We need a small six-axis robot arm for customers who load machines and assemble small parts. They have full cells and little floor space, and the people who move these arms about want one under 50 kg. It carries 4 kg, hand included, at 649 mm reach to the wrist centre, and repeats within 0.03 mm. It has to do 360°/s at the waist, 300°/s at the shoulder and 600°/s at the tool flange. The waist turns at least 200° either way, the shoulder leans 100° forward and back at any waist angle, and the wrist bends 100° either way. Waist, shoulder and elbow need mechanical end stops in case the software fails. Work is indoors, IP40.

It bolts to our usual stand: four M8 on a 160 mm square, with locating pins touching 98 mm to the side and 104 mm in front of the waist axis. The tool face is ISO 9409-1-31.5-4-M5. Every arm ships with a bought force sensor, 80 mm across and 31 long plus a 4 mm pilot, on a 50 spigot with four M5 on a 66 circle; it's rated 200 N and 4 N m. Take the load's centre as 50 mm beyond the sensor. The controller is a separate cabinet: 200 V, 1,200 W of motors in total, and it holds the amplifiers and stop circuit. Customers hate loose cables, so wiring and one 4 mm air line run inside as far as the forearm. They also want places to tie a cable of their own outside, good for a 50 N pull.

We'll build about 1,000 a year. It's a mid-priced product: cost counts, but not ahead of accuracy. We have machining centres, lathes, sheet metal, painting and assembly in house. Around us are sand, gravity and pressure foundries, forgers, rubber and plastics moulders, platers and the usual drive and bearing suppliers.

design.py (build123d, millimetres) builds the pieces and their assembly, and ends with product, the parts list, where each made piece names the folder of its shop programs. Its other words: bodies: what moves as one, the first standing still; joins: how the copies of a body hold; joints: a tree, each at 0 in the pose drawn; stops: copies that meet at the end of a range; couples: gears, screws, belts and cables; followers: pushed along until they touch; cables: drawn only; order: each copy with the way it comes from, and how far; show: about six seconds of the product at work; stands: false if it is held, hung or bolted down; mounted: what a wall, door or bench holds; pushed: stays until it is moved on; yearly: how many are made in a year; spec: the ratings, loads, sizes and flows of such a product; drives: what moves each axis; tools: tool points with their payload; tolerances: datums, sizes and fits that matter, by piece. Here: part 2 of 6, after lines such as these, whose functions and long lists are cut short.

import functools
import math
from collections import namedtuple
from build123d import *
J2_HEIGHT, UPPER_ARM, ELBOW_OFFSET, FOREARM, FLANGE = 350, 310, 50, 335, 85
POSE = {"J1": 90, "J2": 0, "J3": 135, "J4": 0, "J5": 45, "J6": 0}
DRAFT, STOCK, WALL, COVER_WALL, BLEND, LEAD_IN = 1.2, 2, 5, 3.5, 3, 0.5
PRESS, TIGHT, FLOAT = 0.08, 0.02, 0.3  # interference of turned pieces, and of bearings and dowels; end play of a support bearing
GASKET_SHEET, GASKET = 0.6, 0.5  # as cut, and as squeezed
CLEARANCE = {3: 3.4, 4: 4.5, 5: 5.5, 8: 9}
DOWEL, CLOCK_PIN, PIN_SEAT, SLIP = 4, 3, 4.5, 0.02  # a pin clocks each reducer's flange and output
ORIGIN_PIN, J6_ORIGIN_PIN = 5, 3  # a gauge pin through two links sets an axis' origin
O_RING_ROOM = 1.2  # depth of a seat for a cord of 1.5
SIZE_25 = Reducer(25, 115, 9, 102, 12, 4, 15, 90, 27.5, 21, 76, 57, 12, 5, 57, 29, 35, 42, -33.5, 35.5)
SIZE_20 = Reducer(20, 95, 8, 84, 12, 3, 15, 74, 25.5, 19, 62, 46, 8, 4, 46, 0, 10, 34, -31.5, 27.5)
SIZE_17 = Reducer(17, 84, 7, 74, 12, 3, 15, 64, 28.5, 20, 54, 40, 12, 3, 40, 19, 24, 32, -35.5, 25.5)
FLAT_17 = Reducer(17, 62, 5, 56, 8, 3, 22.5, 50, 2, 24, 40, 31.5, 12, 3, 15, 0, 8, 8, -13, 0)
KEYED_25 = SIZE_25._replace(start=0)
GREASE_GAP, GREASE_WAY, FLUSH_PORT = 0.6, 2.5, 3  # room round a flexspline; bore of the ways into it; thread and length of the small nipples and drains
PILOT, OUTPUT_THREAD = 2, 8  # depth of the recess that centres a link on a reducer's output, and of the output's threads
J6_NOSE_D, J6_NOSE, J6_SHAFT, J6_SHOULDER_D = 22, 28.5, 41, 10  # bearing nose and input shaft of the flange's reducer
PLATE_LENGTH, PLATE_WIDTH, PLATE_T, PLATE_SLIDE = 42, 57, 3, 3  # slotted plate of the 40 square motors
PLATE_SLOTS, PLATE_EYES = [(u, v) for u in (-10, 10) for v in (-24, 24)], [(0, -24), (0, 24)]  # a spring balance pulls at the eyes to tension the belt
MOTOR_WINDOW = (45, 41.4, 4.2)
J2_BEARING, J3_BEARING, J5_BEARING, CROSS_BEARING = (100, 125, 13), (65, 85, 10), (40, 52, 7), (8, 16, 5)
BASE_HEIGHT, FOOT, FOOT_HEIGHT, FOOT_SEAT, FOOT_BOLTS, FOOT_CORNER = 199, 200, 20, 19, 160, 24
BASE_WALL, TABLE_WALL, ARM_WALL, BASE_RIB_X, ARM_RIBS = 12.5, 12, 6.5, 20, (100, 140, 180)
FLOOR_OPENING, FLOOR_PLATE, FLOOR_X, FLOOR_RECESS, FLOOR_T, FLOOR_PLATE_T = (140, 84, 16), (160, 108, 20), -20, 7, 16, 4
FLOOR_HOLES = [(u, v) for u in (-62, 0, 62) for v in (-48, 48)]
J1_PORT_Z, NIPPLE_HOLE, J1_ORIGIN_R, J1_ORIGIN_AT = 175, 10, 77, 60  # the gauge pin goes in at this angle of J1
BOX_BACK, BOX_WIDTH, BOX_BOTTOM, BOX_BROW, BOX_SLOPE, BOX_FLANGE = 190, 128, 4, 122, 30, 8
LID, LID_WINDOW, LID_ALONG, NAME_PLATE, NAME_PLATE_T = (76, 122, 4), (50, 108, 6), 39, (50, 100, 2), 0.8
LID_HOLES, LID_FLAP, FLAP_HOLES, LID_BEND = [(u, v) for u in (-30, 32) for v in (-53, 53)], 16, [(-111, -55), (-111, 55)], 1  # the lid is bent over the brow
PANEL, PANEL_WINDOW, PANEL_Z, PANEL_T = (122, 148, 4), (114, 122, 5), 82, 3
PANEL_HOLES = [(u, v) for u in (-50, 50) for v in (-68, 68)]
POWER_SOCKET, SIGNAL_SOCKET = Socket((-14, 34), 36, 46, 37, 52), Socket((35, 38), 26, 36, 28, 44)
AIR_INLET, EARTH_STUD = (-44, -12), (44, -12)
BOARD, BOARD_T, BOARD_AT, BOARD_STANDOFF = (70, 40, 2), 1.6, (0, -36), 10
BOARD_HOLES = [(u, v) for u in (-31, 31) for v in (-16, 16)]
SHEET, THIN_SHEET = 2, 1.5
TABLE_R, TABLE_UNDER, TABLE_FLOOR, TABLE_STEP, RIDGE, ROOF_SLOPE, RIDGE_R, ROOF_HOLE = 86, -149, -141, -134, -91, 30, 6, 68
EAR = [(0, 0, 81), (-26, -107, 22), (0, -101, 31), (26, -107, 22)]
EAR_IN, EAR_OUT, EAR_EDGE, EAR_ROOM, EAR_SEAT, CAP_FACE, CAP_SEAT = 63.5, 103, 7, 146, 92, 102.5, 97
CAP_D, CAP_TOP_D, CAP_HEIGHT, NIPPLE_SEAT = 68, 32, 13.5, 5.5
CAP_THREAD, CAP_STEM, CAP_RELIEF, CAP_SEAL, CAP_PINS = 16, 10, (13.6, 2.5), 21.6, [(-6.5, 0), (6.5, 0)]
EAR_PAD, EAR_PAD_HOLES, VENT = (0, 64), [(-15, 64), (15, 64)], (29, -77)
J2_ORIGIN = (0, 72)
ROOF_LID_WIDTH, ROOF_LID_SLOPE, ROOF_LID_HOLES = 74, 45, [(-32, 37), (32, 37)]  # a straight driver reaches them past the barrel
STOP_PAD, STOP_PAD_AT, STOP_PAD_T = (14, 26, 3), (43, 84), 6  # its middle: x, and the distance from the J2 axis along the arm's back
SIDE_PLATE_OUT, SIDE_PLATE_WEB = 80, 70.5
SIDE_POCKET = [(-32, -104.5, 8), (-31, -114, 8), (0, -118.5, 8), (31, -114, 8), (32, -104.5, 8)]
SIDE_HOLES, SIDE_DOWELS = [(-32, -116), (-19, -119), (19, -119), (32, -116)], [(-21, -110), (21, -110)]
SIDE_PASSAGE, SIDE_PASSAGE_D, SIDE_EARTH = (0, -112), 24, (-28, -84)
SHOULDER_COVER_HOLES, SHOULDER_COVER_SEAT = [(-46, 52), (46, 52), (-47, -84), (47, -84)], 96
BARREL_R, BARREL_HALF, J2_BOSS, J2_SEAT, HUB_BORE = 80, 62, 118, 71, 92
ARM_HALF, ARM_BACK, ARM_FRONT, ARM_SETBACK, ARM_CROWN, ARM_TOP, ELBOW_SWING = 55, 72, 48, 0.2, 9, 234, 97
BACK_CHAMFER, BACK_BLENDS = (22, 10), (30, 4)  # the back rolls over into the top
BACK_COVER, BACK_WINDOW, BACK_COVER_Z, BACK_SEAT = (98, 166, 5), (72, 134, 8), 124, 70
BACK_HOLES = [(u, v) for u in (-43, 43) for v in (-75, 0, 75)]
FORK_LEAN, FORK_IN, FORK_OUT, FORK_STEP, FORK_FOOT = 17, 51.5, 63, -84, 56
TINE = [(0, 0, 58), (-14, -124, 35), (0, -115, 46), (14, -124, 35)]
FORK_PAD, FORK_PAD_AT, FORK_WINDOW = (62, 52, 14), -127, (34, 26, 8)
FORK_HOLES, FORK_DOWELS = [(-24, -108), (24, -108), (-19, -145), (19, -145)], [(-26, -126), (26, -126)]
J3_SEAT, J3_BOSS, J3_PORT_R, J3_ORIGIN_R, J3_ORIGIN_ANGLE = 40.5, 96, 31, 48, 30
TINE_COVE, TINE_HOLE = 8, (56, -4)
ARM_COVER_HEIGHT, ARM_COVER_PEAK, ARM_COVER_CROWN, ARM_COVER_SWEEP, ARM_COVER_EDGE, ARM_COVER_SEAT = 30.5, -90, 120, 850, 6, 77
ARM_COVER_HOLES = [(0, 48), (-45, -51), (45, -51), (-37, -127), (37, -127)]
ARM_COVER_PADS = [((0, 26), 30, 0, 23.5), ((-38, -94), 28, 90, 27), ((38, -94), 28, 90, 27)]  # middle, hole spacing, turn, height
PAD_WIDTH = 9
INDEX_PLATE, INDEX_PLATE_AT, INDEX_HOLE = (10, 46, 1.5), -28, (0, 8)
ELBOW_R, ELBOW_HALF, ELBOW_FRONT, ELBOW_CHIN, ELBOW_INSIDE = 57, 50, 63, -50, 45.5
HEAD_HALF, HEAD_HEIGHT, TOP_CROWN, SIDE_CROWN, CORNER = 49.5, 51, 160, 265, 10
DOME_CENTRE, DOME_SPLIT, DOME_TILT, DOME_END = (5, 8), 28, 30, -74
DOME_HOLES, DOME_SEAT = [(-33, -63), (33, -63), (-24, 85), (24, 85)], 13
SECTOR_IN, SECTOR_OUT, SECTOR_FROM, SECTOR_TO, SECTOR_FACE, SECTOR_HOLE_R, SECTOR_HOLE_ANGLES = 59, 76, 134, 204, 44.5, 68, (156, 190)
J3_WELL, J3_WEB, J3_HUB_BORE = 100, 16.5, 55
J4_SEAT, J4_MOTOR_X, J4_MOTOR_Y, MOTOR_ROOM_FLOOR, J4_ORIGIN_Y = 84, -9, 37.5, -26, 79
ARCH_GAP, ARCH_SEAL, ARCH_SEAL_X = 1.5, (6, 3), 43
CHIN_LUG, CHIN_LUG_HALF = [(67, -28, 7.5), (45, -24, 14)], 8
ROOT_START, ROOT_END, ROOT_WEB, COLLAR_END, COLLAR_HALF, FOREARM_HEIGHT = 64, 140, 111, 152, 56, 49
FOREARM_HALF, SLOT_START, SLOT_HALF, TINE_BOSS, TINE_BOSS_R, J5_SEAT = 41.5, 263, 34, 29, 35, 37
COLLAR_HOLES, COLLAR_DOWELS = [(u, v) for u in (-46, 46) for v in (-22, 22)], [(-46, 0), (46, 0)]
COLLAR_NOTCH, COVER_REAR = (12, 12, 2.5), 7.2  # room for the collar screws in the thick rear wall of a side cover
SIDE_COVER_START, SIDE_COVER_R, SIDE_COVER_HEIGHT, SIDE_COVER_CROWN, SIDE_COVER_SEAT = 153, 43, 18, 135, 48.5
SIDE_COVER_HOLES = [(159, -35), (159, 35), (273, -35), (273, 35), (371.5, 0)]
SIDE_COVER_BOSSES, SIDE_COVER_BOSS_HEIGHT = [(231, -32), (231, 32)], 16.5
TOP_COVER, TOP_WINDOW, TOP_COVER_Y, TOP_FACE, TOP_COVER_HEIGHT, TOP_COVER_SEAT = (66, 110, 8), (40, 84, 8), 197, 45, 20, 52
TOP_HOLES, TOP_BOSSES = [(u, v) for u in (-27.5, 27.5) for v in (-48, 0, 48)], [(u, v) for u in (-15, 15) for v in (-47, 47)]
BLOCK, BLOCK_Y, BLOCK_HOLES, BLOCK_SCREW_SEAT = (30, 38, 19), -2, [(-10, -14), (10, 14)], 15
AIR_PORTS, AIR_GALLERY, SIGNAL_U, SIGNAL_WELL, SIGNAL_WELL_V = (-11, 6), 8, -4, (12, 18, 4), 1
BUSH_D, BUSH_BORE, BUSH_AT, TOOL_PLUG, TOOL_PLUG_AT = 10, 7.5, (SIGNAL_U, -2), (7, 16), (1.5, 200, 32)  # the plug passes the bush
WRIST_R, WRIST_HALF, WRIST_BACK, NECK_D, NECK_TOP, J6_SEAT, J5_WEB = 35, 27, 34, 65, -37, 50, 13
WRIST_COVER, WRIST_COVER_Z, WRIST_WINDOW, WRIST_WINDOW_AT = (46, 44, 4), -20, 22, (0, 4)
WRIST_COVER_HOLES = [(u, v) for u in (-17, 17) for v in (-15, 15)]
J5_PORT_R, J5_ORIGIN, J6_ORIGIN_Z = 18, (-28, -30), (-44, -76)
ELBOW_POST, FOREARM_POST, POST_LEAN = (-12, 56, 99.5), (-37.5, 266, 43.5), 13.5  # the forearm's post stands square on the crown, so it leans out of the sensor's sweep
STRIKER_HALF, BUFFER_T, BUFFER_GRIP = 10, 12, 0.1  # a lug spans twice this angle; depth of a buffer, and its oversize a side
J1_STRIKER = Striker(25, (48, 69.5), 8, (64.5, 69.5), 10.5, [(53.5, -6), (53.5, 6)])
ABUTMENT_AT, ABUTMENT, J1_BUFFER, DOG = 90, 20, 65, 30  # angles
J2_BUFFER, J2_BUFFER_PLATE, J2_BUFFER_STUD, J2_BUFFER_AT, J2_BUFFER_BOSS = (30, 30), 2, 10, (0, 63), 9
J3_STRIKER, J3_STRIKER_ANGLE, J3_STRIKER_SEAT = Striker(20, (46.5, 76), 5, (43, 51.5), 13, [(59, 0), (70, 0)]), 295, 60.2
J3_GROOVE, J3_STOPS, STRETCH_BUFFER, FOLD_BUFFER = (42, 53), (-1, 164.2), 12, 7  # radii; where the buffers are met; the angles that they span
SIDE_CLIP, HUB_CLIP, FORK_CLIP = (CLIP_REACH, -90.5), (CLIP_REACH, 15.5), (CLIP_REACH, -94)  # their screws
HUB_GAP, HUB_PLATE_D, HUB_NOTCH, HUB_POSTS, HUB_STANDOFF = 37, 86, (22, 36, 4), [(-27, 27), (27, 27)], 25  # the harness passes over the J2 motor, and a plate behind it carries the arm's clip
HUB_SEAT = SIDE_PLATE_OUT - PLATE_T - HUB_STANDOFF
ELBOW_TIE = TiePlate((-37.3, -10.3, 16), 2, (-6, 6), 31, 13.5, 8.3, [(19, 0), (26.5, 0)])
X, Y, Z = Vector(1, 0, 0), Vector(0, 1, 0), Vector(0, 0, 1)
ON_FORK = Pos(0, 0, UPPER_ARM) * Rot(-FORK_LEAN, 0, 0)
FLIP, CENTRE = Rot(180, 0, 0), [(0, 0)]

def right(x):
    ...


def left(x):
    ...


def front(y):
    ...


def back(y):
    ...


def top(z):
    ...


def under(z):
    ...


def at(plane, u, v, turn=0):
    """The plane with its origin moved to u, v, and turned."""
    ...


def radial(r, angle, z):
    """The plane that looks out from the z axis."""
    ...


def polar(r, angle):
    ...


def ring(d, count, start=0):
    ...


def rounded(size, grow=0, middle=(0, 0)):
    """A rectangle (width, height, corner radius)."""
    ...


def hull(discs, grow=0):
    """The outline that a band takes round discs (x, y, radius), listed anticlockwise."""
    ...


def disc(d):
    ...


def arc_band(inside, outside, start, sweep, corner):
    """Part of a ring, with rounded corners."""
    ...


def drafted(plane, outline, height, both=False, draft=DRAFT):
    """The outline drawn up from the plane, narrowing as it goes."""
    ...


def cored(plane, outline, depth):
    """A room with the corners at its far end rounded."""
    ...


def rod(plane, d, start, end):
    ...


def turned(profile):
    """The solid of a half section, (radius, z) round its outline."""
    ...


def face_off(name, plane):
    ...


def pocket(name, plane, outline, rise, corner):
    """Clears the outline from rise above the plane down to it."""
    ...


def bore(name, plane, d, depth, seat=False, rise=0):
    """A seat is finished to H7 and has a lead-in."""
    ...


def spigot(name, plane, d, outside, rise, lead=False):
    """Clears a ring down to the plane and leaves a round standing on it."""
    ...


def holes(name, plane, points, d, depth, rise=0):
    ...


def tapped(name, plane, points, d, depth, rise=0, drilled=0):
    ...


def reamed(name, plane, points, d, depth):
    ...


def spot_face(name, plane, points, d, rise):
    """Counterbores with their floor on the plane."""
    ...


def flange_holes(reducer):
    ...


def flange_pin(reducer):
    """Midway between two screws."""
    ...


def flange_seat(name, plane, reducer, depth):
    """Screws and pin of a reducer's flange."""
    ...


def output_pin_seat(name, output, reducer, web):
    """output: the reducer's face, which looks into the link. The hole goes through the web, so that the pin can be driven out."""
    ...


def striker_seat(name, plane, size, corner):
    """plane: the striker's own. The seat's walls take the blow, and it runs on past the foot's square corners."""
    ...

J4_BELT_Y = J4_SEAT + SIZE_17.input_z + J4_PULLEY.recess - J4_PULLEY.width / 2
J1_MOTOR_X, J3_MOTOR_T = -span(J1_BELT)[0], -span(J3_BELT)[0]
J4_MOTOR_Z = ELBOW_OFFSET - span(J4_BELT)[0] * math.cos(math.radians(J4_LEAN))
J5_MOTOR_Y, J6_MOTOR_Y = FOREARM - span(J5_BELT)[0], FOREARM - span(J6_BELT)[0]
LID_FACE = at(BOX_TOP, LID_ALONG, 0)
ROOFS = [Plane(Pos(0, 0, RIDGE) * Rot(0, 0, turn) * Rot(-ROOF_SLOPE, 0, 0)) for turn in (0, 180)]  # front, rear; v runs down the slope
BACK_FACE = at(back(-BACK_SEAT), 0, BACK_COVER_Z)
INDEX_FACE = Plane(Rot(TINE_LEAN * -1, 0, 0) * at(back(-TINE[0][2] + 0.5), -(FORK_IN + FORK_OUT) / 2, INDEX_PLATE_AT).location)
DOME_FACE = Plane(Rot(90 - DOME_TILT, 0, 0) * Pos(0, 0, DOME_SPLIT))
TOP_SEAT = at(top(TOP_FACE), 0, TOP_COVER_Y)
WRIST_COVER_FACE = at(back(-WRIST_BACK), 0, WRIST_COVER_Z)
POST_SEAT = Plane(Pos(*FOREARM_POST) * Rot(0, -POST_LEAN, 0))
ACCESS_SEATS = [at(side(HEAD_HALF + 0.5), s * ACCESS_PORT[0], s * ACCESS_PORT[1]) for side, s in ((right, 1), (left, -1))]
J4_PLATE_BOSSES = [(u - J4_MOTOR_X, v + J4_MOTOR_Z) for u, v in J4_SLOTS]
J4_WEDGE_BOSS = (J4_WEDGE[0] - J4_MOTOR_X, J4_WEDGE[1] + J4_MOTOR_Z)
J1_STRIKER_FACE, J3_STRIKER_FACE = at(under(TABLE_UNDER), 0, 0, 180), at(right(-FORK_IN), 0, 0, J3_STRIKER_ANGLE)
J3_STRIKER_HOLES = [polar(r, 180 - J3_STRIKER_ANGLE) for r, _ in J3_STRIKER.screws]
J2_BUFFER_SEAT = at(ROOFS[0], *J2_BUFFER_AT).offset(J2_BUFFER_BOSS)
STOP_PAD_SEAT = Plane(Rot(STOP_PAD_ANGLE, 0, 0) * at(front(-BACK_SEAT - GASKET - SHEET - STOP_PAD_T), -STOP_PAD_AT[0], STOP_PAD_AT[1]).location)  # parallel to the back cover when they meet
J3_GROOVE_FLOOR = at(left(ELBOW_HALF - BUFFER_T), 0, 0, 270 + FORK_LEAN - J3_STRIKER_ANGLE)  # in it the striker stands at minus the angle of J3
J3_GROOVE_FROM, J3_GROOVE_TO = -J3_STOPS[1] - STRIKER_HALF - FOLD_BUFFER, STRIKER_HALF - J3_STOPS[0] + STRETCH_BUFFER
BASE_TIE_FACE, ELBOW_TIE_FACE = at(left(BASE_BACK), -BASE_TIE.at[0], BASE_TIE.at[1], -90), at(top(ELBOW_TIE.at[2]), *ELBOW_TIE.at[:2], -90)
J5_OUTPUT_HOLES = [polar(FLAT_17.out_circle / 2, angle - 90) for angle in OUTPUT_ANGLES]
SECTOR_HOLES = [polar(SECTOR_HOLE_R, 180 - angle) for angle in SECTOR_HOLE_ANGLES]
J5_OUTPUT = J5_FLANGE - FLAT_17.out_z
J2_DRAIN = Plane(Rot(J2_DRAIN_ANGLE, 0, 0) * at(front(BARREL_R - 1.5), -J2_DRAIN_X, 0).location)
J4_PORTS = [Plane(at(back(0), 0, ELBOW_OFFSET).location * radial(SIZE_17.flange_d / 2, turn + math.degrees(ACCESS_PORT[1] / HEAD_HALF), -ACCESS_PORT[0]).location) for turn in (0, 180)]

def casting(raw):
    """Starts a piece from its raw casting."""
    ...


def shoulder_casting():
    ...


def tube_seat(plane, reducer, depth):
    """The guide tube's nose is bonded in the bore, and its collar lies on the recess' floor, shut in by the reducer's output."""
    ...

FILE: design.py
def make_shoulder():
    with BuildPart() as shoulder:
        casting(shoulder_casting)
        face_off("underside", under(TABLE_UNDER))
        bore("J1 pilot", under(TABLE_UNDER), SIZE_25.out_d, PILOT, seat=True)
        tube_seat(under(TABLE_UNDER + PILOT), SIZE_25, 9)
        holes("J1 output screws", under(TABLE_UNDER + PILOT), ring(SIZE_25.out_circle, SIZE_25.out_bolts), CLEARANCE[5], 8)
        output_pin_seat("J1", top(TABLE_UNDER + PILOT), SIZE_25, TABLE_FLOOR - TABLE_UNDER - PILOT)
        striker_seat("J1", J1_STRIKER_FACE, J1_STRIKER, 3)
        tapped("striker screws", J1_STRIKER_FACE.offset(-J1_STRIKER.foot_t), J1_STRIKER.screws, 5, 13.5)
        reamed("J1 origin", under(TABLE_UNDER), [polar(J1_ORIGIN_R, J1_ORIGIN_AT - POSE["J1"] - ABUTMENT_AT)], ORIGIN_PIN, 22)
        bore("roof opening and screw seat", top(RIDGE), ROOF_HOLE, RIDGE - TABLE_FLOOR)
        pocket("side plate face", right(EAR_IN), rounded((150, 70, 10), middle=(0, TABLE_STEP + 35)), TABLE_R - EAR_IN + 1, 10)
        bore("cable way", at(right(EAR_IN), *SIDE_PASSAGE), SIDE_PASSAGE_D, 31, seat=True)
        tapped("side plate screws", right(EAR_IN), SIDE_HOLES, 5, 15.5)
        reamed("side plate dowels", right(EAR_IN), SIDE_DOWELS, DOWEL - TIGHT, 6)
        bore("J2 flange room", right(-EAR_SEAT + PILOT + STOCK), 92, STOCK, rise=1)
        bore("J2 pilot", right(-EAR_SEAT + PILOT), SIZE_25.out_d, PILOT, seat=True)
        output_pin_seat("J2", left(EAR_SEAT), SIZE_25, CAP_FACE - EAR_SEAT)
        bore("cap face", left(EAR_OUT), CAP_D + 1, EAR_OUT - CAP_FACE, rise=STOCK)
        bore("O-ring seat", left(CAP_FACE), CAP_SEAL, O_RING_ROOM)
        tapped("cap thread", left(CAP_FACE), CENTRE, CAP_THREAD, CAP_FACE - EAR_SEAT + 3)
        spot_face("screw seats", left(CAP_SEAT), ring(SIZE_25.out_circle, SIZE_25.out_bolts), 9, CAP_FACE - CAP_SEAT)
        holes("J2 output screws", left(CAP_SEAT), ring(SIZE_25.out_circle, SIZE_25.out_bolts), CLEARANCE[5], 7)
        tapped("accessory holes", left(EAR_OUT + 1.5), EAR_PAD_HOLES, 4, 4.5)
        spot_face("core plug seat", left(EAR_OUT - 1), [VENT], 10, 1)  # the ear's dry hollow is blown clean of sand through here
        tapped("core plug", left(EAR_OUT - 1), [VENT], 5, 8)
        for plane in ROOFS:
            tapped("lid screws", plane, ROOF_LID_HOLES, 3, 8)
        pocket("buffer seat", J2_BUFFER_SEAT, rounded((J2_BUFFER[0] + 6, J2_BUFFER[0] + 6, 10)), STOCK + 1, 10)
        tapped("buffer stud", J2_BUFFER_SEAT, CENTRE, 8, J2_BUFFER_STUD + 2)
        pocket("stop pad seat", STOP_PAD_SEAT, rounded((STOP_PAD[0] + 8, STOP_PAD[1] + 8, 10)), STOCK + 1, 10)
    return shoulder.part


@functools.cache
def side_plate_casting():
    with BuildPart() as body:
        add(drafted(right(EAR_IN - STOCK), hull(EAR), SIDE_PLATE_OUT - EAR_IN + 2 * STOCK))
        add(drafted(left(-SIDE_PLATE_OUT - STOCK), hull(SIDE_POCKET, -1.5), SIDE_PLATE_OUT - SIDE_PLATE_WEB, draft=3), mode=Mode.SUBTRACT)
    return body.part, rod(right(0), J2_BEARING[1] - 12, EAR_IN - 10, SIDE_PLATE_OUT + 10)


def make_side_plate():  # the right ear is bolted on, so that the arm can slide into the left one
    with BuildPart() as plate:
        casting(side_plate_casting)
        inner = left(-EAR_IN)
        face_off("joint face", inner)
        bore("bearing seat", inner, J2_BEARING[1], J2_BEARING[2] + FLOAT, seat=True)
        bore("bearing shoulder", inner, J2_BEARING[1] - 7, SIDE_PLATE_OUT - EAR_IN + 0.5)
        bore("cable way", at(inner, *SIDE_PASSAGE), SIDE_PASSAGE_D, 11)
        holes("side plate screws", inner, SIDE_HOLES, CLEARANCE[5], 11)
        reamed("dowels", inner, SIDE_DOWELS, DOWEL + SLIP, 10)
        reamed("J2 origin", inner, [J2_ORIGIN], ORIGIN_PIN, SIDE_PLATE_OUT - EAR_IN + 0.5)
        face_off("cover face", right(SIDE_PLATE_OUT))
        pocket("screw seat", right(SIDE_PLATE_WEB), hull(SIDE_POCKET), SIDE_PLATE_OUT - SIDE_PLATE_WEB, 8)
        tapped("cover, clip and earth screws", right(SIDE_PLATE_OUT), [*SHOULDER_COVER_HOLES, SIDE_CLIP, SIDE_EARTH], 4, 11)
    return plate.part


# ==== Covers: z out of the link, the rim on z = 0
def lid(outline, height, edge, crown=None, draft=3, start=-STOCK):
    """A drafted lid, topped flat or by a crown, with its edge rounded."""
    with BuildPart() as solid:
        add(drafted(top(start), outline, height - start + (2 if crown else 0), draft=draft))
        if crown:
            add(crown, mode=Mode.INTERSECT)
        fillet([e for e in solid.edges() if e.bounding_box().min.Z > start + 1], edge)
    return solid.part


def bosses(points, d, start=-STOCK - 1, end=40):
    return [Pos(*p) * Solid.make_cone(d / 2, d / 2 + (end - start) / 30, end - start, top(start)) for p in points]


@functools.cache
def shoulder_cover_casting():
    height = EAR_OUT - SIDE_PLATE_OUT - GASKET
    with BuildPart() as body:
        add(lid(hull(EAR, -0.7), height, 10, draft=5))
        add(drafted(at(top(height - 2), *EAR_PAD), rounded((30 + PAD_WIDTH, PAD_WIDTH, 4.4)), 3.5, draft=5))
    with BuildPart() as room:
        add(lid(hull(EAR, -0.6 - COVER_WALL), height - COVER_WALL, 10 - COVER_WALL, draft=5, start=-STOCK - 1))
        add(bosses(SHOULDER_COVER_HOLES, 15) + bosses(EAR_PAD_HOLES, 11, height - 6), mode=Mode.SUBTRACT)
    return body.part, room.part


def make_shoulder_cover():
    height, seat = EAR_OUT - SIDE_PLATE_OUT - GASKET, SHOULDER_COVER_SEAT - SIDE_PLATE_OUT - GASKET
    with BuildPart() as cover:
        casting(shoulder_cover_casting)
        face_off("rim", under(0))
        spot_face("screw seats", top(seat), SHOULDER_COVER_HOLES, 8, height - seat + 1)
        holes("cover screws", top(seat), SHOULDER_COVER_HOLES, CLEARANCE[4], seat + 0.1)
        tapped("accessory holes", top(height + 1.5), EAR_PAD_HOLES, 4, 9.5)
    return cover.part


def arm_cover_crown(drop=0):
    """Curved tightly across the cover and gently along it."""
    with BuildPart() as crown:
        for y in (-170, -50, 70):
            peak = ARM_COVER_HEIGHT - drop - (y - ARM_COVER_PEAK) ** 2 / (2 * ARM_COVER_SWEEP)
            with BuildSketch(back(y)):
                with BuildLine():
                    edge = peak - ARM_COVER_CROWN + math.sqrt(ARM_COVER_CROWN ** 2 - 64 ** 2)
                    ThreePointArc((64, edge), (0, peak), (-64, edge))
                    Polyline((-64, edge), (-64, -20), (64, -20), (64, edge))
                make_face()
        loft()
    return crown.part


def pad_holes(middle, spacing, turn):
    return [tuple(Vector(*middle) + polar(s * spacing / 2, turn))[:2] for s in (-1, 1)]


@functools.cache
def arm_cover_casting():
    with BuildPart() as body:
        add(lid(hull(TINE, -0.4), ARM_COVER_HEIGHT, ARM_COVER_EDGE, arm_cover_crown(), draft=5))
        for middle, spacing, turn, height in ARM_COVER_PADS:
            add(drafted(at(top(height - 9), *middle, turn), rounded((spacing + PAD_WIDTH + 1, PAD_WIDTH + 1, 4.9)), 9, draft=4))
    with BuildPart() as room:
        add(lid(hull(TINE, -0.3 - COVER_WALL), ARM_COVER_HEIGHT, ARM_COVER_EDGE - COVER_WALL, arm_cover_crown(COVER_WALL + 0.5), draft=5, start=-STOCK - 1))
        for (u, v), outward in zip(ARM_COVER_HOLES, (90, 180, 0, 180, 0)):  # bosses, each tied to the wall
            add(drafted(at(under(40), u, -v, -outward), rounded((26, 16, 7.9), middle=(5, 0)), 44, draft=2), mode=Mode.SUBTRACT)
        for middle, spacing, turn, height in ARM_COVER_PADS:
            add(bosses(pad_holes(middle, spacing, turn), 10, height - 7.5), mode=Mode.SUBTRACT)
    return body.part, room.part


def make_arm_cover():
    seat = ARM_COVER_SEAT - FORK_OUT - GASKET
    with BuildPart() as cover:
        casting(arm_cover_casting)
        face_off("rim", under(0))
        spot_face("screw seats", top(seat), ARM_COVER_HOLES, 8, 14)
        holes("cover screws", top(seat), ARM_COVER_HOLES, CLEARANCE[4], seat + 1)
        for middle, spacing, turn, height in ARM_COVER_PADS:
            tapped("accessory holes", top(height), pad_holes(middle, spacing, turn), 4, 9.5)
    return cover.part


SIDE_COVER = [(SIDE_COVER_START + 5, SIDE_COVER_R - 5, 5), (SIDE_COVER_START + 5, 5 - SIDE_COVER_R, 5), (FOREARM, 0, SIDE_COVER_R)]


@functools.cache
def forearm_cover_casting():
    def crown(drop):
        return rod(at(right(0), 0, SIDE_COVER_HEIGHT - SIDE_COVER_CROWN, -90), 2 * (SIDE_COVER_CROWN - drop), 100, 400)

    with BuildPart() as body:
        add(lid(hull(SIDE_COVER), SIDE_COVER_HEIGHT, 3.5, crown(0)))
        for p in SIDE_COVER_BOSSES:
            add(drafted(at(top(SIDE_COVER_BOSS_HEIGHT - 5), *p), disc(12), 5, draft=8))
    with BuildPart() as room:
        add(lid(hull([*[(x + COVER_REAR - 2.2, y - math.copysign(1, y), r + 1) for x, y, r in SIDE_COVER[:2]], SIDE_COVER[2]], -3.2), SIDE_COVER_HEIGHT, 1.2, crown(COVER_WALL), start=-STOCK - 1))
        add(bosses(SIDE_COVER_HOLES, 10) + bosses(SIDE_COVER_BOSSES, 10, SIDE_COVER_BOSS_HEIGHT - 7), mode=Mode.SUBTRACT)
    return body.part, room.part


def make_forearm_cover():
    seat = SIDE_COVER_SEAT - FOREARM_HALF - GASKET
    with BuildPart() as cover:
        casting(forearm_cover_casting)
        face_off("rim", under(0))
        for _, v in COLLAR_HOLES[:2]:
            pocket("notch for a collar screw", under(8.5), rounded(COLLAR_NOTCH, middle=(COLLAR_END + 4.5 - COLLAR_NOTCH[0] / 2, v)), 8.5, COLLAR_NOTCH[2])
        spot_face("screw seats", top(seat), SIDE_COVER_HOLES, 7, SIDE_COVER_HEIGHT - seat + 1)
        holes("cover screws", top(seat), SIDE_COVER_HOLES, CLEARANCE[3], seat + 1)
        tapped("accessory holes", top(SIDE_COVER_BOSS_HEIGHT), SIDE_COVER_BOSSES, 4, 9)
    return cover.part


@functools.cache
def top_cover_casting():
    with BuildPart() as room:
        add(lid(rounded(TOP_COVER, -COVER_WALL), TOP_COVER_HEIGHT - 6, 2, draft=5, start=-STOCK - 1))
        add(bosses(TOP_HOLES, 14) + bosses(TOP_BOSSES, 9, TOP_COVER_HEIGHT - 10), mode=Mode.SUBTRACT)
    return lid(rounded(TOP_COVER), TOP_COVER_HEIGHT, 4, draft=5), room.part


def make_top_cover():
    seat, block = TOP_COVER_SEAT - TOP_FACE - GASKET, at(top(TOP_COVER_HEIGHT), 0, BLOCK_Y)
    with BuildPart() as cover:
        casting(top_cover_casting)
        face_off("rim", under(0))
        for u, v in TOP_HOLES:
            pocket("screw notch", top(seat), rounded((14, 8, 3.2), middle=(u + math.copysign(3, u), v)), TOP_COVER_HEIGHT - seat + 1, 3)
        holes("cover screws", top(seat), TOP_HOLES, CLEARANCE[3], seat + 1)
        holes("signal cable bush", block, [BUSH_AT], BUSH_D, 7)
        holes("room for the air fitting", block, [(AIR_GALLERY, AIR_PORTS[0])], 10.5, 7)
        tapped("block screws", block, BLOCK_HOLES, 3, 7.5)
        tapped("accessory holes", top(TOP_COVER_HEIGHT), TOP_BOSSES, 3, 6)
    return cover.part


# ==== Upper arm
def arm_section(z, inset=0, rear=0):
    """Across the arm at height z: a nearly flat back, and a crowned front that is set back as it rises."""
    half, y0, y1 = ARM_HALF - inset, inset + rear - ARM_BACK, ARM_FRONT - ARM_SETBACK * z - inset
    with BuildSketch(top(z)) as section:
        with BuildLine():
            Polyline((half, y1), (half, y0), (0, y0 - 1.2), (-half, y0), (-half, y1))
            ThreePointArc((-half, y1), (0, y1 + ARM_CROWN), (half, y1))
        make_face()
        fillet([v for v in section.vertices() if abs(v.X) > 1], 5)
    return section.sketch

@functools.cache
def upper_arm_casting():
    elbow = at(right(0), 0, UPPER_ARM)
    fork = Plane(ON_FORK * right(0).location)
    with BuildPart() as swing:  # the elbow's room, with a cove at the root of the right tine
        add(rod(elbow, 2 * ELBOW_SWING, -70, FORK_IN + 1))
        fillet(swing.faces().sort_by(Axis.X)[-1].edges(), TINE_COVE)
    with BuildPart() as box:
        loft([arm_section(10), arm_section(ARM_TOP)], ruled=True)
        add([swing.part, rod(elbow, 2 * ELBOW_SWING, FORK_IN + 1, 70)], mode=Mode.SUBTRACT)
        with BuildSketch(Plane.YZ) as roll:
            (fall, reach), rear = BACK_CHAMFER, -ARM_BACK - 1.5
            Polygon((rear, 0), (rear, ARM_TOP - fall), (rear + reach, ARM_TOP), (0, ARM_TOP), (0, 0), align=None)
            for corner, r in zip(((rear, ARM_TOP - fall), (rear + reach, ARM_TOP)), BACK_BLENDS):
                fillet(roll.vertices().sort_by_distance((*corner, 0))[0], r)
            with Locations((-1, 0)):
                Rectangle(2 * ARM_FRONT, ARM_TOP, align=(Align.MIN, Align.MIN))
        extrude(amount=70, both=True, mode=Mode.INTERSECT)
    with BuildPart() as body:
        add(drafted(right(0), disc(2 * BARREL_R), BARREL_HALF + STOCK, both=True))
        add(box.part)
        fillet([e for e in body.edges() if e.center().Z > 20 and all(abs(p.X) < ARM_HALF + 1 and BARREL_R - 3 < math.hypot(p.Y, p.Z) < BARREL_R + 1 for p in (e @ 0, e @ 1)) and abs(e.center().X) > 1], 2 * BLEND)
        add(drafted(left(BARREL_HALF), disc(J2_BOSS + 2 * STOCK), J2_SEAT - BARREL_HALF + STOCK))
        add(drafted(right(BARREL_HALF), disc(J2_BEARING[0] + 10), EAR_IN + J2_BEARING[2] - BARREL_HALF + STOCK))
        # right tine with the elbow reducer's boss, and the pad for the left tine
        add(drafted(fork.offset(FORK_IN), hull(TINE), FORK_OUT - FORK_IN + STOCK))
        add(rod(fork, J3_BOSS, J3_SEAT - STOCK, FORK_IN + 1))
        add(drafted(Plane(ON_FORK * left(ARM_HALF - 5).location), rounded(FORK_PAD, middle=(0, FORK_PAD_AT)), FORK_FOOT - ARM_HALF + 5 + STOCK))
    with BuildPart() as room:
        loft([arm_section(20, ARM_WALL, 2.5), arm_section(ARM_TOP - 8, ARM_WALL, 2.5)], ruled=True)
        add(rod(elbow, 2 * (ELBOW_SWING + ARM_WALL), -70, 70), mode=Mode.SUBTRACT)
        add(extrude(ON_FORK * left(ARM_HALF - 11).location * rounded(FORK_PAD, 3, (0, FORK_PAD_AT)), amount=12, mode=Mode.PRIVATE), mode=Mode.SUBTRACT)
        with Locations(*[(0, ARM_FRONT - ARM_SETBACK * z + 5, z) for z in ARM_RIBS]):  # ribs across the front wall
            Box(2 * ARM_HALF, 48, WALL, mode=Mode.SUBTRACT)
        inside = BARREL_R - ARM_WALL - 1.5
        add(turned([(0, -55), (inside - 5, -55), (inside, -50), (inside, 50), (inside - 5, 55), (0, 55)]).moved(right(0).location))
        add(rod(J2_DRAIN, 12, -BARREL_R / 2, 0), mode=Mode.SUBTRACT)
        add(rod(right(0), SIZE_25.body_d - 2 * STOCK, -J2_SEAT - 12, EAR_IN + J2_BEARING[2] + 12))
        for u, v in HUB_POSTS:  # lugs for the hub plate, each rooted in the barrel's end
            root = (1.5 * u, 1.5 * v)
            extrude(right(HUB_SEAT + STOCK).location * hull([(u, v, 4.5), (*root, 7)]), amount=STOCK + 10, dir=-X, mode=Mode.SUBTRACT)
            add(rod(at(right(0), *root), 13, HUB_SEAT, BARREL_HALF), mode=Mode.SUBTRACT)
        add(rod(fork, SIZE_20.body_d - 2 * STOCK, J3_SEAT - 8, FORK_OUT + 12))
        extrude(BACK_FACE.offset(-12).location * rounded(BACK_WINDOW, -STOCK), amount=24)
        extrude(at(fork, 0, J3_MOTOR_T, 90).offset(ARM_HALF - 12).location * rounded(MOTOR_WINDOW, -STOCK), amount=32)
    return body.part, room.part


def make_upper_arm():
    outer, inner, pad = (Plane(ON_FORK * p.location) for p in (right(FORK_OUT), left(-J3_SEAT), left(FORK_FOOT)))
    motor = at(outer, 0, J3_MOTOR_T, 90)
    with BuildPart() as arm:
        casting(upper_arm_casting)
        face_off("J2 reducer face", left(J2_SEAT))
        spigot("barrel end", left(BARREL_HALF), J2_BOSS, 2 * BARREL_R + 4, J2_SEAT - BARREL_HALF)
        bore("J2 reducer seat", left(J2_SEAT), SIZE_25.body_d, 20, seat=True)
        flange_seat("J2", left(J2_SEAT), KEYED_25, 9)
        tapped("grease way", J2_DRAIN.offset(4), CENTRE, 4, 11, drilled=BARREL_R - SIZE_25.body_d / 2 + 4)
        pocket("pad of the left tine", pad, rounded(FORK_PAD, 8, (0, FORK_PAD_AT)), STOCK + 1, 10)
        pocket("cable window", pad.offset(-14), rounded(FORK_WINDOW, middle=(0, FORK_PAD_AT)), 14, 8)
        tapped("left tine screws", pad, FORK_HOLES, 5, 14)
        reamed("left tine dowels", pad, FORK_DOWELS, DOWEL - TIGHT, 6)
        bore("J3 reducer face", inner.offset(STOCK), J3_BOSS + 4, STOCK, rise=1)
        bore("J3 reducer seat", inner, SIZE_20.body_d, FORK_OUT - J3_SEAT + 3, seat=True)
        flange_seat("J3", inner, SIZE_20, 9.5)
        face_off("hub end", right(EAR_IN + J2_BEARING[2]))
        spigot("bearing journal", right(EAR_IN), J2_BEARING[0] + TIGHT, 2 * BARREL_R + 4, J2_BEARING[2], lead=True)
        spigot("barrel end", right(BARREL_HALF), J2_BEARING[0] + 6, 2 * BARREL_R + 4, EAR_IN - BARREL_HALF)
        bore("cable way", right(EAR_IN + J2_BEARING[2]), HUB_BORE, EAR_IN + J2_BEARING[2] - HUB_SEAT, seat=True)
        reamed("J2 origin", right(BARREL_HALF), [J2_ORIGIN], ORIGIN_PIN, 5)
        tapped("hub standoffs", right(HUB_SEAT), HUB_POSTS, 4, 8.5)
        tapped("accessory hole", front(TINE[0][2]), [(-TINE_HOLE[0], UPPER_ARM + TINE_HOLE[1])], 3, 6)
        pocket("cover face", outer, hull(TINE, 10), STOCK + 1, 10)
        pocket("motor window", motor.offset(-16), rounded(MOTOR_WINDOW), 16, 4)
        tapped("motor plate screws", motor, PLATE_SLOTS, 3, 7.5)
        tapped("cover screws", outer, ARM_COVER_HOLES, 4, 7.5)
        pocket("back cover recess", BACK_FACE, rounded(BACK_COVER, 0.7), 6, 5)
        pocket("back window", BACK_FACE.offset(-8), rounded(BACK_WINDOW), 8, 8)
        tapped("back cover screws", BACK_FACE, BACK_HOLES, 4, 10)
    return arm.part


@functools.cache
def left_tine_casting():
    with BuildPart() as body:
        add(drafted(left(FORK_IN - STOCK), hull(TINE), FORK_OUT - FORK_IN + 2 * STOCK))
    return body.part, rod(left(0), J3_BEARING[1] - 10, FORK_IN - 10, FORK_OUT + 10)


def make_left_tine():  # bolted on, so that the elbow can slide onto its reducer
    inner = right(-FORK_IN)
    with BuildPart() as tine:
        casting(left_tine_casting)
        face_off("inner face", inner)
        pocket("foot", right(-FORK_FOOT), rounded((140, 100, 10), middle=(0, FORK_STEP - 50)), FORK_FOOT - FORK_IN, 10)
        bore("bearing seat", inner, J3_BEARING[1], J3_BEARING[2] + FLOAT, seat=True)
        bore("bearing shoulder", inner, J3_BEARING[1] - 6, FORK_OUT - FORK_IN + 3)
        pocket("cable window", right(-FORK_OUT - 3), rounded(FORK_WINDOW, middle=(0, FORK_PAD_AT)), 10, 8)
        holes("tine screws", right(-FORK_FOOT), FORK_HOLES, CLEARANCE[5], 10)
        reamed("dowels", right(-FORK_FOOT), FORK_DOWELS, DOWEL + SLIP, 10)
        reamed("J3 origin", inner, [polar(J3_ORIGIN_R, J3_ORIGIN_ANGLE + FORK_LEAN)], ORIGIN_PIN, FORK_OUT - FORK_IN + STOCK + 0.5)
        striker_seat("J3", J3_STRIKER_FACE, J3_STRIKER, 1.5)
        face_off("cover face", left(FORK_OUT))
        spot_face("striker screw seats", left(J3_STRIKER_SEAT), J3_STRIKER_HOLES, 10, FORK_OUT - J3_STRIKER_SEAT)
        holes("striker screws", left(J3_STRIKER_SEAT), J3_STRIKER_HOLES, CLEARANCE[5], 4)
        tapped("cover screws and cable clip", left(FORK_OUT), [*ARM_COVER_HOLES, FORK_CLIP], 4, 13.5)
        pocket("index plate seat", INDEX_FACE, rounded((24, INDEX_PLATE[1] + 1, 3)), 2, 3)
        tapped("index plate screw", INDEX_FACE, [INDEX_HOLE], 3, 7)
    return tine.part


# ==== Elbow
def crowned(half, height, inset=0):
    """Section of elbow and forearm: four arcs with rounded corners."""
    with BuildSketch() as section:
        for k, (way, reach, r) in enumerate([(90, height, TOP_CROWN), (270, height, TOP_CROWN), (0, half, SIDE_CROWN), (180, half, SIDE_CROWN)]):
            with Locations(Location(polar(reach - r, way), way + 180)):
                Circle(r - inset, mode=Mode.INTERSECT if k else Mode.ADD)
        fillet(section.vertices(), CORNER - inset)
    return section.sketch


@functools.cache
def elbow_skin(inset=0):
    """The head behind the J4 gap, swept round a line near the J3 axis into a dome."""
    section = (at(back(DOME_CENTRE[0]), 0, ELBOW_OFFSET).location * crowned(HEAD_HALF, HEAD_HEIGHT, inset)).face()
    with BuildPart() as skin:
        extrude(section, amount=ELBOW_FRONT + STOCK - DOME_CENTRE[0] - 2.2 * inset, dir=Y)
        revolve(section.split(top(DOME_CENTRE[1] + 6)), Axis((0, *DOME_CENTRE), X), 150)
        split(bisect_by=Plane(DOME_FACE.location * Pos(0, DOME_END + inset, 0) * Rot(-94, 0, 0)))
    return skin.part


def dome_posts():
    """Bosses for the cover's screws, each tied to the wall beside it."""
    return [Solid.extrude((DOME_FACE.offset(3).location * rounded((13, 25, 6.4), middle=(u, v + math.copysign(6, v)))).face(), DOME_FACE.z_dir * -17) for u, v in DOME_HOLES]


@functools.cache
def elbow_casting():
    j4 = at(front(0), 0, ELBOW_OFFSET)
    with BuildPart() as body:
        add(elbow_skin())
        split(bisect_by=DOME_FACE.offset(STOCK), keep=Keep.BOTTOM)
        split(bisect_by=top(ELBOW_CHIN))
        add(drafted(right(0), disc(2 * ELBOW_R + 1), ELBOW_HALF + STOCK, both=True))
        add(drafted(left(ELBOW_HALF), disc(J3_BEARING[0] + 9), FORK_IN + J3_BEARING[2] - ELBOW_HALF + STOCK))
        add(rod(j4, SIZE_17.flange_d + 2 * STOCK, ELBOW_FRONT, J4_SEAT + STOCK))
        add(drafted(right(0), hull(CHIN_LUG), CHIN_LUG_HALF, both=True))
    with BuildPart() as shell:  # round the J3 reducer
        add(rod(right(0), 2 * ELBOW_R - 3, J3_WEB - STOCK, 60))
        add(rod(j4, 48, 34, 60), mode=Mode.SUBTRACT)
    with BuildPart() as room:
        add(elbow_skin(WALL - 0.5))
        split(bisect_by=top(14))
        add(rod(right(0), 2 * (ELBOW_R - WALL), -ELBOW_INSIDE, ELBOW_INSIDE - 5))
        add(Solid.make_box(ELBOW_INSIDE + J3_WEB + 2, 104, 37 - MOTOR_ROOM_FLOOR, Plane((-ELBOW_INSIDE, -70, MOTOR_ROOM_FLOOR))))
        add(rod(at(front(0), -J4_MOTOR_X, J4_MOTOR_Z), 36, 30, J4_BELT_Y + 6.5))  # round the motor's pulley
        add(shell.part, mode=Mode.SUBTRACT)
        add(dome_posts(), mode=Mode.SUBTRACT)
        add([rod(at(front(0), *p), 9, J4_MOTOR_Y + PLATE_T - STOCK, 60) for p in (*J4_PLATE_BOSSES, J4_WEDGE_BOSS)], mode=Mode.SUBTRACT)
        rib = arc_band(J3_GROOVE[0] - 4, ELBOW_R, J3_GROOVE_FROM - 5, J3_GROOVE_TO - J3_GROOVE_FROM + 10, BLEND)  # round the stop's groove
        extrude(J3_GROOVE_FLOOR.offset(-4).location * rib, amount=BUFFER_T + 4, dir=-X, mode=Mode.SUBTRACT)
        add(rod(at(right(0), *polar(J3_ORIGIN_R, J3_ORIGIN_ANGLE)), 12, -ELBOW_HALF, 6 - ELBOW_INSIDE), mode=Mode.SUBTRACT)
        extrude(ELBOW_TIE_FACE.location * rounded((18, 18, 4), middle=(23.5, -3)), amount=10, dir=-Z, mode=Mode.SUBTRACT)  # lug for the harness' tie plate
        add(rod(j4, SIZE_17.body_d - 2 * STOCK, 54, J4_SEAT + 12))
        add(rod(left(0), J3_HUB_BORE - 2 * STOCK, ELBOW_INSIDE - 2, FORK_OUT + 12))
        add(rod(right(0), J3_WELL - 2 * STOCK, J3_SEAT - SIZE_20.out_z + PILOT + STOCK, ELBOW_HALF + 12))
    return body.part, room.part


def make_elbow():
    output, j4 = J3_SEAT - SIZE_20.out_z, at(front(J4_SEAT), 0, ELBOW_OFFSET)
    with BuildPart() as elbow:
        casting(elbow_casting)
        face_off("right face", right(ELBOW_HALF))
        bore("reducer well", right(ELBOW_HALF), J3_WELL, ELBOW_HALF - output - PILOT)
        bore("J3 pilot", right(output + PILOT), SIZE_20.out_d, PILOT, seat=True)
        holes("J3 output screws", right(output), ring(SIZE_20.out_circle, SIZE_20.out_bolts), CLEARANCE[4], 7)
        output_pin_seat("J3", left(-output), SIZE_20, output - J3_WEB)
        tapped("stopper bolt", right(CHIN_LUG_HALF), [CHIN_LUG[0][:2]], 6, 11.5)
        hub = left(FORK_IN + J3_BEARING[2])
        face_off("hub end", hub)
        spigot("bearing journal", left(FORK_IN), J3_BEARING[0] + TIGHT, 2 * ELBOW_R + 4, J3_BEARING[2], lead=True)
        spigot("left face", left(ELBOW_HALF), J3_BEARING[0] + 5, 2 * ELBOW_R + 4, FORK_IN - ELBOW_HALF)
        bore("cable way", hub, J3_HUB_BORE, FORK_IN + J3_BEARING[2] - ELBOW_INSIDE + 1, seat=True)
        bore("screw seat", hub, J3_HUB_BORE - 0.5, FORK_IN + J3_BEARING[2] + J3_WEB)
        pocket("stop groove", J3_GROOVE_FLOOR, arc_band(*J3_GROOVE, J3_GROOVE_FROM, J3_GROOVE_TO - J3_GROOVE_FROM, 5), BUFFER_T, 5)
        for start in (J3_GROOVE_FROM, J3_GROOVE_TO - STRETCH_BUFFER):
            pocket("buffer seat", J3_GROOVE_FLOOR, arc_band(*J3_GROOVE, start, STRETCH_BUFFER, 2.5), BUFFER_T, 2.5)
        reamed("J3 origin", left(ELBOW_HALF), [polar(J3_ORIGIN_R, 180 - J3_ORIGIN_ANGLE)], ORIGIN_PIN, 6)
        face_off("J4 reducer face", j4)
        spigot("nose and front face", j4.offset(ELBOW_FRONT - J4_SEAT), SIZE_17.flange_d, 140, J4_SEAT - ELBOW_FRONT)
        bore("J4 reducer seat", j4, SIZE_17.body_d, SIZE_17.depth + 1.5, seat=True)
        flange_seat("J4", j4, SIZE_17, 7)
        for port in J4_PORTS:
            tapped("grease way", port, CENTRE, FLUSH_PORT, 4.5, drilled=(SIZE_17.flange_d - SIZE_17.body_d) / 2 + 1)
        reamed("J4 origin", under(ELBOW_OFFSET - SIZE_17.flange_d / 2), [(0, -J4_ORIGIN_Y)], ORIGIN_PIN, 6)
        spot_face("post seat", top(ELBOW_POST[2]), [ELBOW_POST[:2]], 8, 2)
        tapped("post", top(ELBOW_POST[2]), [ELBOW_POST[:2]], 4, 7.5)
        tapped("tie plate screws", ELBOW_TIE_FACE, ELBOW_TIE.screws, 3, 6)
        seat, (*clamps, wedge) = back(J4_MOTOR_Y + PLATE_T), [(-u, v) for u, v in (*J4_PLATE_BOSSES, J4_WEDGE_BOSS)]
        spot_face("motor plate seats", seat, [*clamps, wedge], 11, STOCK + 1)
        tapped("motor plate screws", seat, clamps, 3, 6)
        tapped("wedge screw", seat, [wedge], 4, 8.5)
        barrel = math.sqrt((ELBOW_R + 0.5) ** 2 - DOME_SPLIT ** 2)
        for s in (1, -1):
            pocket("cover face", DOME_FACE, rounded((2 * HEAD_HALF + 26, 60, 10), middle=(0, s * (barrel + 29.8))), STOCK + 1, 10)
        tapped("cover screws", DOME_FACE, DOME_HOLES, 4, 8.5)
    return elbow.part


def sector(grow=0, short=0):
    """The plate on the dome's left side, as seen from the left."""
    return arc_band(SECTOR_IN - grow, SECTOR_OUT + grow, 180 - SECTOR_TO, SECTOR_TO - SECTOR_FROM - short, (SECTOR_OUT - SECTOR_IN) / 4)


@functools.cache
def elbow_cover_casting():
    """In the frame of the parting face."""
    own = DOME_FACE.location.inverse()
    with BuildPart() as body:
        add(own * elbow_skin())
        split(bisect_by=top(-STOCK))
    with BuildPart() as room:
        add(own * elbow_skin(COVER_WALL))
        add(own * extrude(left(SECTOR_FACE - WALL).location * sector(4), amount=20, dir=-X, mode=Mode.PRIVATE), mode=Mode.SUBTRACT)
        add(bosses(DOME_HOLES, 13, -5, 60), mode=Mode.SUBTRACT)
        add(own * rod(right(0), 2 * (ELBOW_R + ARCH_GAP), -52, 52))
        split(bisect_by=top(-STOCK - 1))
    return body.part, room.part


def make_elbow_cover():
    side = Plane(DOME_FACE.location.inverse() * left(SECTOR_FACE).location)
    with BuildPart() as cover:
        casting(elbow_cover_casting)
        face_off("rim", under(0))
        spot_face("screw seats", top(DOME_SEAT), DOME_HOLES, 8, 22)
        holes("cover screws", top(DOME_SEAT), DOME_HOLES, CLEARANCE[4], DOME_SEAT + 1)
        pocket("side plate recess", side, sector(0.8), 6, 4)
        pocket("knock-out for a user's cable", at(side, *polar(SECTOR_HOLE_R - 0.5, 180 - SECTOR_FROM - 5), 180 - SECTOR_FROM - 5).offset(-3), rounded((15, 9, 4.2)), 3, 4)
        tapped("side plate screws", side, SECTOR_HOLES, 3, 6.5)
    return cover.part


# ==== Forearm
@functools.cache
def extension_casting():
    output = J4_SEAT + SIZE_17.out_z
    with BuildPart() as body:
        loft([back(ROOT_START - STOCK).location * crowned(HEAD_HALF, HEAD_HEIGHT), back(ROOT_END + STOCK).location * crowned(COLLAR_HALF, FOREARM_HEIGHT)], ruled=True)
    with BuildPart() as room:
        add(cored(front(ROOT_START - 12), rounded((88, 88, 30)), output - PILOT - STOCK - ROOT_START + 12))
        add(cored(back(ROOT_END + 12), rounded((78, 84, 20)), ROOT_END + 12 - ROOT_WEB - STOCK))
        add(rod(front(0), SIZE_17.bore - 2 * STOCK, output - 6, ROOT_WEB + 3))
    return body.part, room.part


def make_extension():
    output = J4_SEAT + SIZE_17.out_z
    with BuildPart() as root:
        casting(extension_casting)
        face_off("rear face", back(ROOT_START))
        bore("reducer room", back(output - PILOT - STOCK), 76, STOCK, rise=1)
        bore("J4 pilot", back(output - PILOT), SIZE_17.out_d, PILOT, seat=True)
        tube_seat(back(output), SIZE_17, ROOT_WEB - output + STOCK + 1)
        output_pin_seat("J4", front(output), SIZE_17, ROOT_WEB - output)
        face_off("joint face", front(ROOT_END))
        bore("screw seat", front(ROOT_WEB + STOCK), 71, STOCK, rise=1)
        holes("J4 output screws", front(ROOT_WEB), ring(SIZE_17.out_circle, SIZE_17.out_bolts), CLEARANCE[3], ROOT_WEB - output + 1)
        tapped("forearm screws", front(ROOT_END), COLLAR_HOLES, 4, 10)
        reamed("dowels", front(ROOT_END), COLLAR_DOWELS, DOWEL - TIGHT, 6)
        for seat in ACCESS_SEATS:  # with J4 at its origin they lie over its nipple and its drain
            spot_face("access plug seat", seat, CENTRE, 11, 3)
            tapped("access plug", seat, CENTRE, 5, 8)
        reamed("J4 origin", under(-HEAD_HEIGHT), [(0, -J4_ORIGIN_Y)], ORIGIN_PIN, 8)
    return root.part


@functools.cache
def forearm_casting():
    half, j5 = FOREARM_HALF + STOCK, at(right(0), FOREARM, 0)
    with BuildSketch() as section:
        with Locations(Location((0, FOREARM_HEIGHT - 0.3 - TOP_CROWN), -90)):
            Circle(TOP_CROWN)
        with Locations(Location((0, TOP_CROWN + 0.3 - FOREARM_HEIGHT), 90)):
            Circle(TOP_CROWN, mode=Mode.INTERSECT)
        Rectangle(2 * half, 120, mode=Mode.INTERSECT)
    end = (back(FOREARM).location * section.sketch).face()
    with BuildPart() as collar:
        extrude(back(COLLAR_END + 3).location * crowned(COLLAR_HALF, FOREARM_HEIGHT), amount=COLLAR_END + 3 - ROOT_END + STOCK, dir=-Y)
        add(drafted(right(0), rounded((40, 140, 2), middle=(COLLAR_END + 2.5 - 20, 0)), 60, both=True), mode=Mode.INTERSECT)
    with BuildPart() as body:
        extrude(end, amount=FOREARM - COLLAR_END + 2, dir=-Y)
        revolve(end.split(top(0)), Axis((0, FOREARM, 0), -X), 180)
        add(collar.part)
    with BuildPart() as slot:  # between the tines
        extrude(Pos(0, SLOT_START + 65, -56) * rounded((2 * SLOT_HALF, 130, 10)), amount=112)
        for side in (right(TINE_BOSS), left(TINE_BOSS)):
            add(rod(Plane(Pos(0, FOREARM, 0) * side.location), 2 * TINE_BOSS_R, 0, 10), mode=Mode.SUBTRACT)
    with BuildPart() as room:
        extrude(back(SLOT_START - WALL - 1).location * rounded((2 * (FOREARM_HALF - 6.5), 2 * (TOP_FACE - 6), 6)), amount=SLOT_START - WALL - 1 - COLLAR_END + 4)
        fillet(room.faces().filter_by(Axis.Y).edges(), BLEND)
        extrude(front(ROOT_END - 12).location * rounded((62, 70, 14)), amount=25)
        for y in (J5_MOTOR_Y, J6_MOTOR_Y):
            extrude(at(right(0), y, 0).location * rounded(MOTOR_WINDOW, -STOCK), amount=half + 8, both=True)
        add(slot.part)
        add(rod(j5, FLAT_17.body_d - 2 * STOCK, -half - 8, half + 8))
    return body.part, room.part


def make_forearm():
    with BuildPart() as forearm:
        casting(forearm_casting)
        for side, s, motor in ((right, 1, J5_MOTOR_Y), (left, -1, J6_MOTOR_Y)):
            face, j5 = side(FOREARM_HALF), at(side(FOREARM_HALF), s * FOREARM, 0)
            pocket("cover face", face, rounded((250, 124, 10), middle=(s * (COLLAR_END + 125), 0)), COLLAR_HALF - FOREARM_HALF + 1, 10)
            for y in (J5_MOTOR_Y, J6_MOTOR_Y):
                pocket("motor window", at(face, s * y, 0).offset(-8), rounded(MOTOR_WINDOW), 8, 4)
            bore("flange recess", j5, FLAT_17.flange_d + 0.6, FOREARM_HALF - J5_SEAT)
            bore("J5 seat", j5.offset(J5_SEAT - FOREARM_HALF), FLAT_17.body_d, J5_SEAT - TINE_BOSS + 1, seat=True)
            tapped("J5 flange screws", j5.offset(J5_SEAT - FOREARM_HALF), flange_holes(FLAT_17), 3, 10)
            tapped("motor plate screws", at(face, s * motor, 0), PLATE_SLOTS, 3, 8)
            tapped("cover screws", face, [(s * u, v) for u, v in SIDE_COVER_HOLES], 3, 9)
        reamed("J5 flange pin", at(right(J5_SEAT), FOREARM, 0), [flange_pin(FLAT_17)], CLOCK_PIN - TIGHT, PIN_SEAT)
        reamed("J5 origin", left(FOREARM_HALF), [(-FOREARM - J5_ORIGIN[0], J5_ORIGIN[1])], ORIGIN_PIN, FOREARM_HALF - SLOT_HALF + 0.5)
        face_off("joint face", back(ROOT_END))
        holes("collar screws", back(ROOT_END), COLLAR_HOLES, CLEARANCE[4], COLLAR_END - ROOT_END + 1)
        reamed("dowels", back(ROOT_END), COLLAR_DOWELS, DOWEL + SLIP, 6)
        pocket("top cover face", TOP_SEAT, rounded((90, TOP_COVER[1] + 13, 8), middle=(0, -6)), 5, 8)
        pocket("top window", TOP_SEAT.offset(-7), rounded(TOP_WINDOW), 7, 8)
        tapped("top cover screws", TOP_SEAT, TOP_HOLES, 3, 8)
        spot_face("post seat", POST_SEAT, CENTRE, 8, 3)
        tapped("post", POST_SEAT, CENTRE, 4, 7.5)
    return forearm.part


# ==== Wrist
@functools.cache
def wrist_casting():
    foot = -J6_SEAT - STOCK
    with BuildPart() as body:
        add(drafted(right(0), hull([(0, 0, WRIST_R + 0.5), (4 - WRIST_R - 0.5, foot + 3, 4), (24, foot + 3, 4)]), WRIST_HALF, both=True))
        fillet([e for e in body.edges() if abs(e.center().X) > WRIST_HALF - 0.1], 2)
        add(turned([(0, foot), (NECK_D / 2, foot), (NECK_D / 2, NECK_TOP - 2), (NECK_D / 2 - 7, NECK_TOP + 1), (0, NECK_TOP + 1)]))
    with BuildPart() as room:
        add(rod(left(0), J5_BEARING[1] - 9, STOCK - J5_WEB, WRIST_HALF + 10))
        add(rod(top(0), J6_NOSE_D + 3, foot - 10, -10))
        add(rod(right(0), FLAT_17.body_d - 2, J5_OUTPUT + 3.5, WRIST_HALF + 10))
    return body.part, room.part


def make_wrist_housing():
    output = J5_OUTPUT
    with BuildPart() as wrist:
        casting(wrist_casting)
        bore("reducer well", right(WRIST_HALF), FLAT_17.body_d + 2, WRIST_HALF - output - 1.5, rise=1)
        bore("J5 pilot", right(output + 1.5), FLAT_17.out_d, 1.5, seat=True)
        holes("J5 output screws", right(output), J5_OUTPUT_HOLES, CLEARANCE[3], output - J5_WEB + 3)
        output_pin_seat("J5", left(-output), FLAT_17, output - J5_WEB)
        bore("bearing seat", left(WRIST_HALF), J5_BEARING[1] - TIGHT, J5_BEARING[2], seat=True)
        bore("gear chamber", left(WRIST_HALF), J5_BEARING[1] - 4, WRIST_HALF + J5_WEB)
        reamed("J5 origin", left(WRIST_HALF), [(-J5_ORIGIN[0], J5_ORIGIN[1])], ORIGIN_PIN, 6)
        face_off("J6 reducer face", under(-J6_SEAT))
        bore("J6 reducer seat", under(-J6_SEAT), FLAT_17.body_d, FLAT_17.depth + 0.5, seat=True)
        flange_seat("J6", under(-J6_SEAT), FLAT_17, 7)
        reamed("J6 origin", radial(NECK_D / 2, 90, J6_ORIGIN_Z[0]), CENTRE, J6_ORIGIN_PIN, 6)
        face_off("cover face", WRIST_COVER_FACE)
        bore("gear inspection window", at(WRIST_COVER_FACE, *WRIST_WINDOW_AT), WRIST_WINDOW, 24)
        tapped("cover screws", WRIST_COVER_FACE, WRIST_COVER_HOLES, 3, 5.5)
    return wrist.part


# ==== Sheet pieces: the face that lies against the robot is z = 0
def plate(outline, thickness, *drillings):
    """A flat piece; each drilling is (points, diameter)."""
    with BuildPart() as flat:
        with BuildSketch():
            add(outline)
            for points, d in drillings:
                with Locations(*points):
                    Circle(d / 2, mode=Mode.SUBTRACT)
        extrude(amount=thickness)
    return flat.part


def make_bottom_plate():
    return plate(rounded(FLOOR_PLATE), FLOOR_PLATE_T, (FLOOR_HOLES, CLEARANCE[4]))

def make_box_lid():
    """In the base's frame."""
    (length, width, corner), z, flap = LID, BASE_HEIGHT, LID_FLAP - BOX_BROW
    brow, peak = (-BOX_BROW, z), (-BOX_BROW - SHEET * math.tan(math.radians(BOX_SLOPE / 2)), z + SHEET)
    eaves = [LID_FACE.from_local_coords((length / 2, 0, h)) for h in (SHEET, 0)]
    with BuildPart() as box_lid:
        with BuildSketch(Plane.XZ) as side:
            Polygon(*[(p.X, p.Z) for p in eaves], brow, (flap, z), (flap, z + SHEET), peak, align=None)
            fillet(side.vertices().sort_by_distance(brow)[0], LID_BEND)
            fillet(side.vertices().sort_by_distance(peak)[0], LID_BEND + SHEET)
        extrude(amount=width / 2, both=True)
        fillet(box_lid.edges().filter_by(GeomType.LINE).filter_by(lambda e: abs(e.length - SHEET) < 0.01), corner)
        for plane, points in ((LID_FACE, LID_HOLES), (top(BASE_HEIGHT), FLAP_HOLES)):
            add([rod(at(plane, *p), CLEARANCE[3], 0, SHEET) for p in points], mode=Mode.SUBTRACT)
    return box_lid.part


def make_name_plate():  # thick enough to stay flat in the tumbler
    return plate(rounded(NAME_PLATE), NAME_PLATE_T)


def socket_holes(socket):
    return [(socket.at[0] + u * socket.holes / 2, socket.at[1] + v * socket.holes / 2) for u in (-1, 1) for v in (-1, 1)]


STANDOFF_HOLES = [(BOARD_AT[0] + u, BOARD_AT[1] + v) for u, v in BOARD_HOLES]


def make_panel():
    with BuildPart() as panel:
        add(plate(rounded(PANEL), PANEL_T, (PANEL_HOLES, CLEARANCE[3]), ([AIR_INLET], 12.2),
                  *[drilling for s in (POWER_SOCKET, SIGNAL_SOCKET) for drilling in (([s.at], s.d + 0.4), (socket_holes(s), CLEARANCE[3]))]))
        holes("standoffs", top(PANEL_T), STANDOFF_HOLES, 4.2, PANEL_T + 1)
        tapped("earth stud", top(PANEL_T), [EARTH_STUD], 4, PANEL_T + 1.5)
    return panel.part
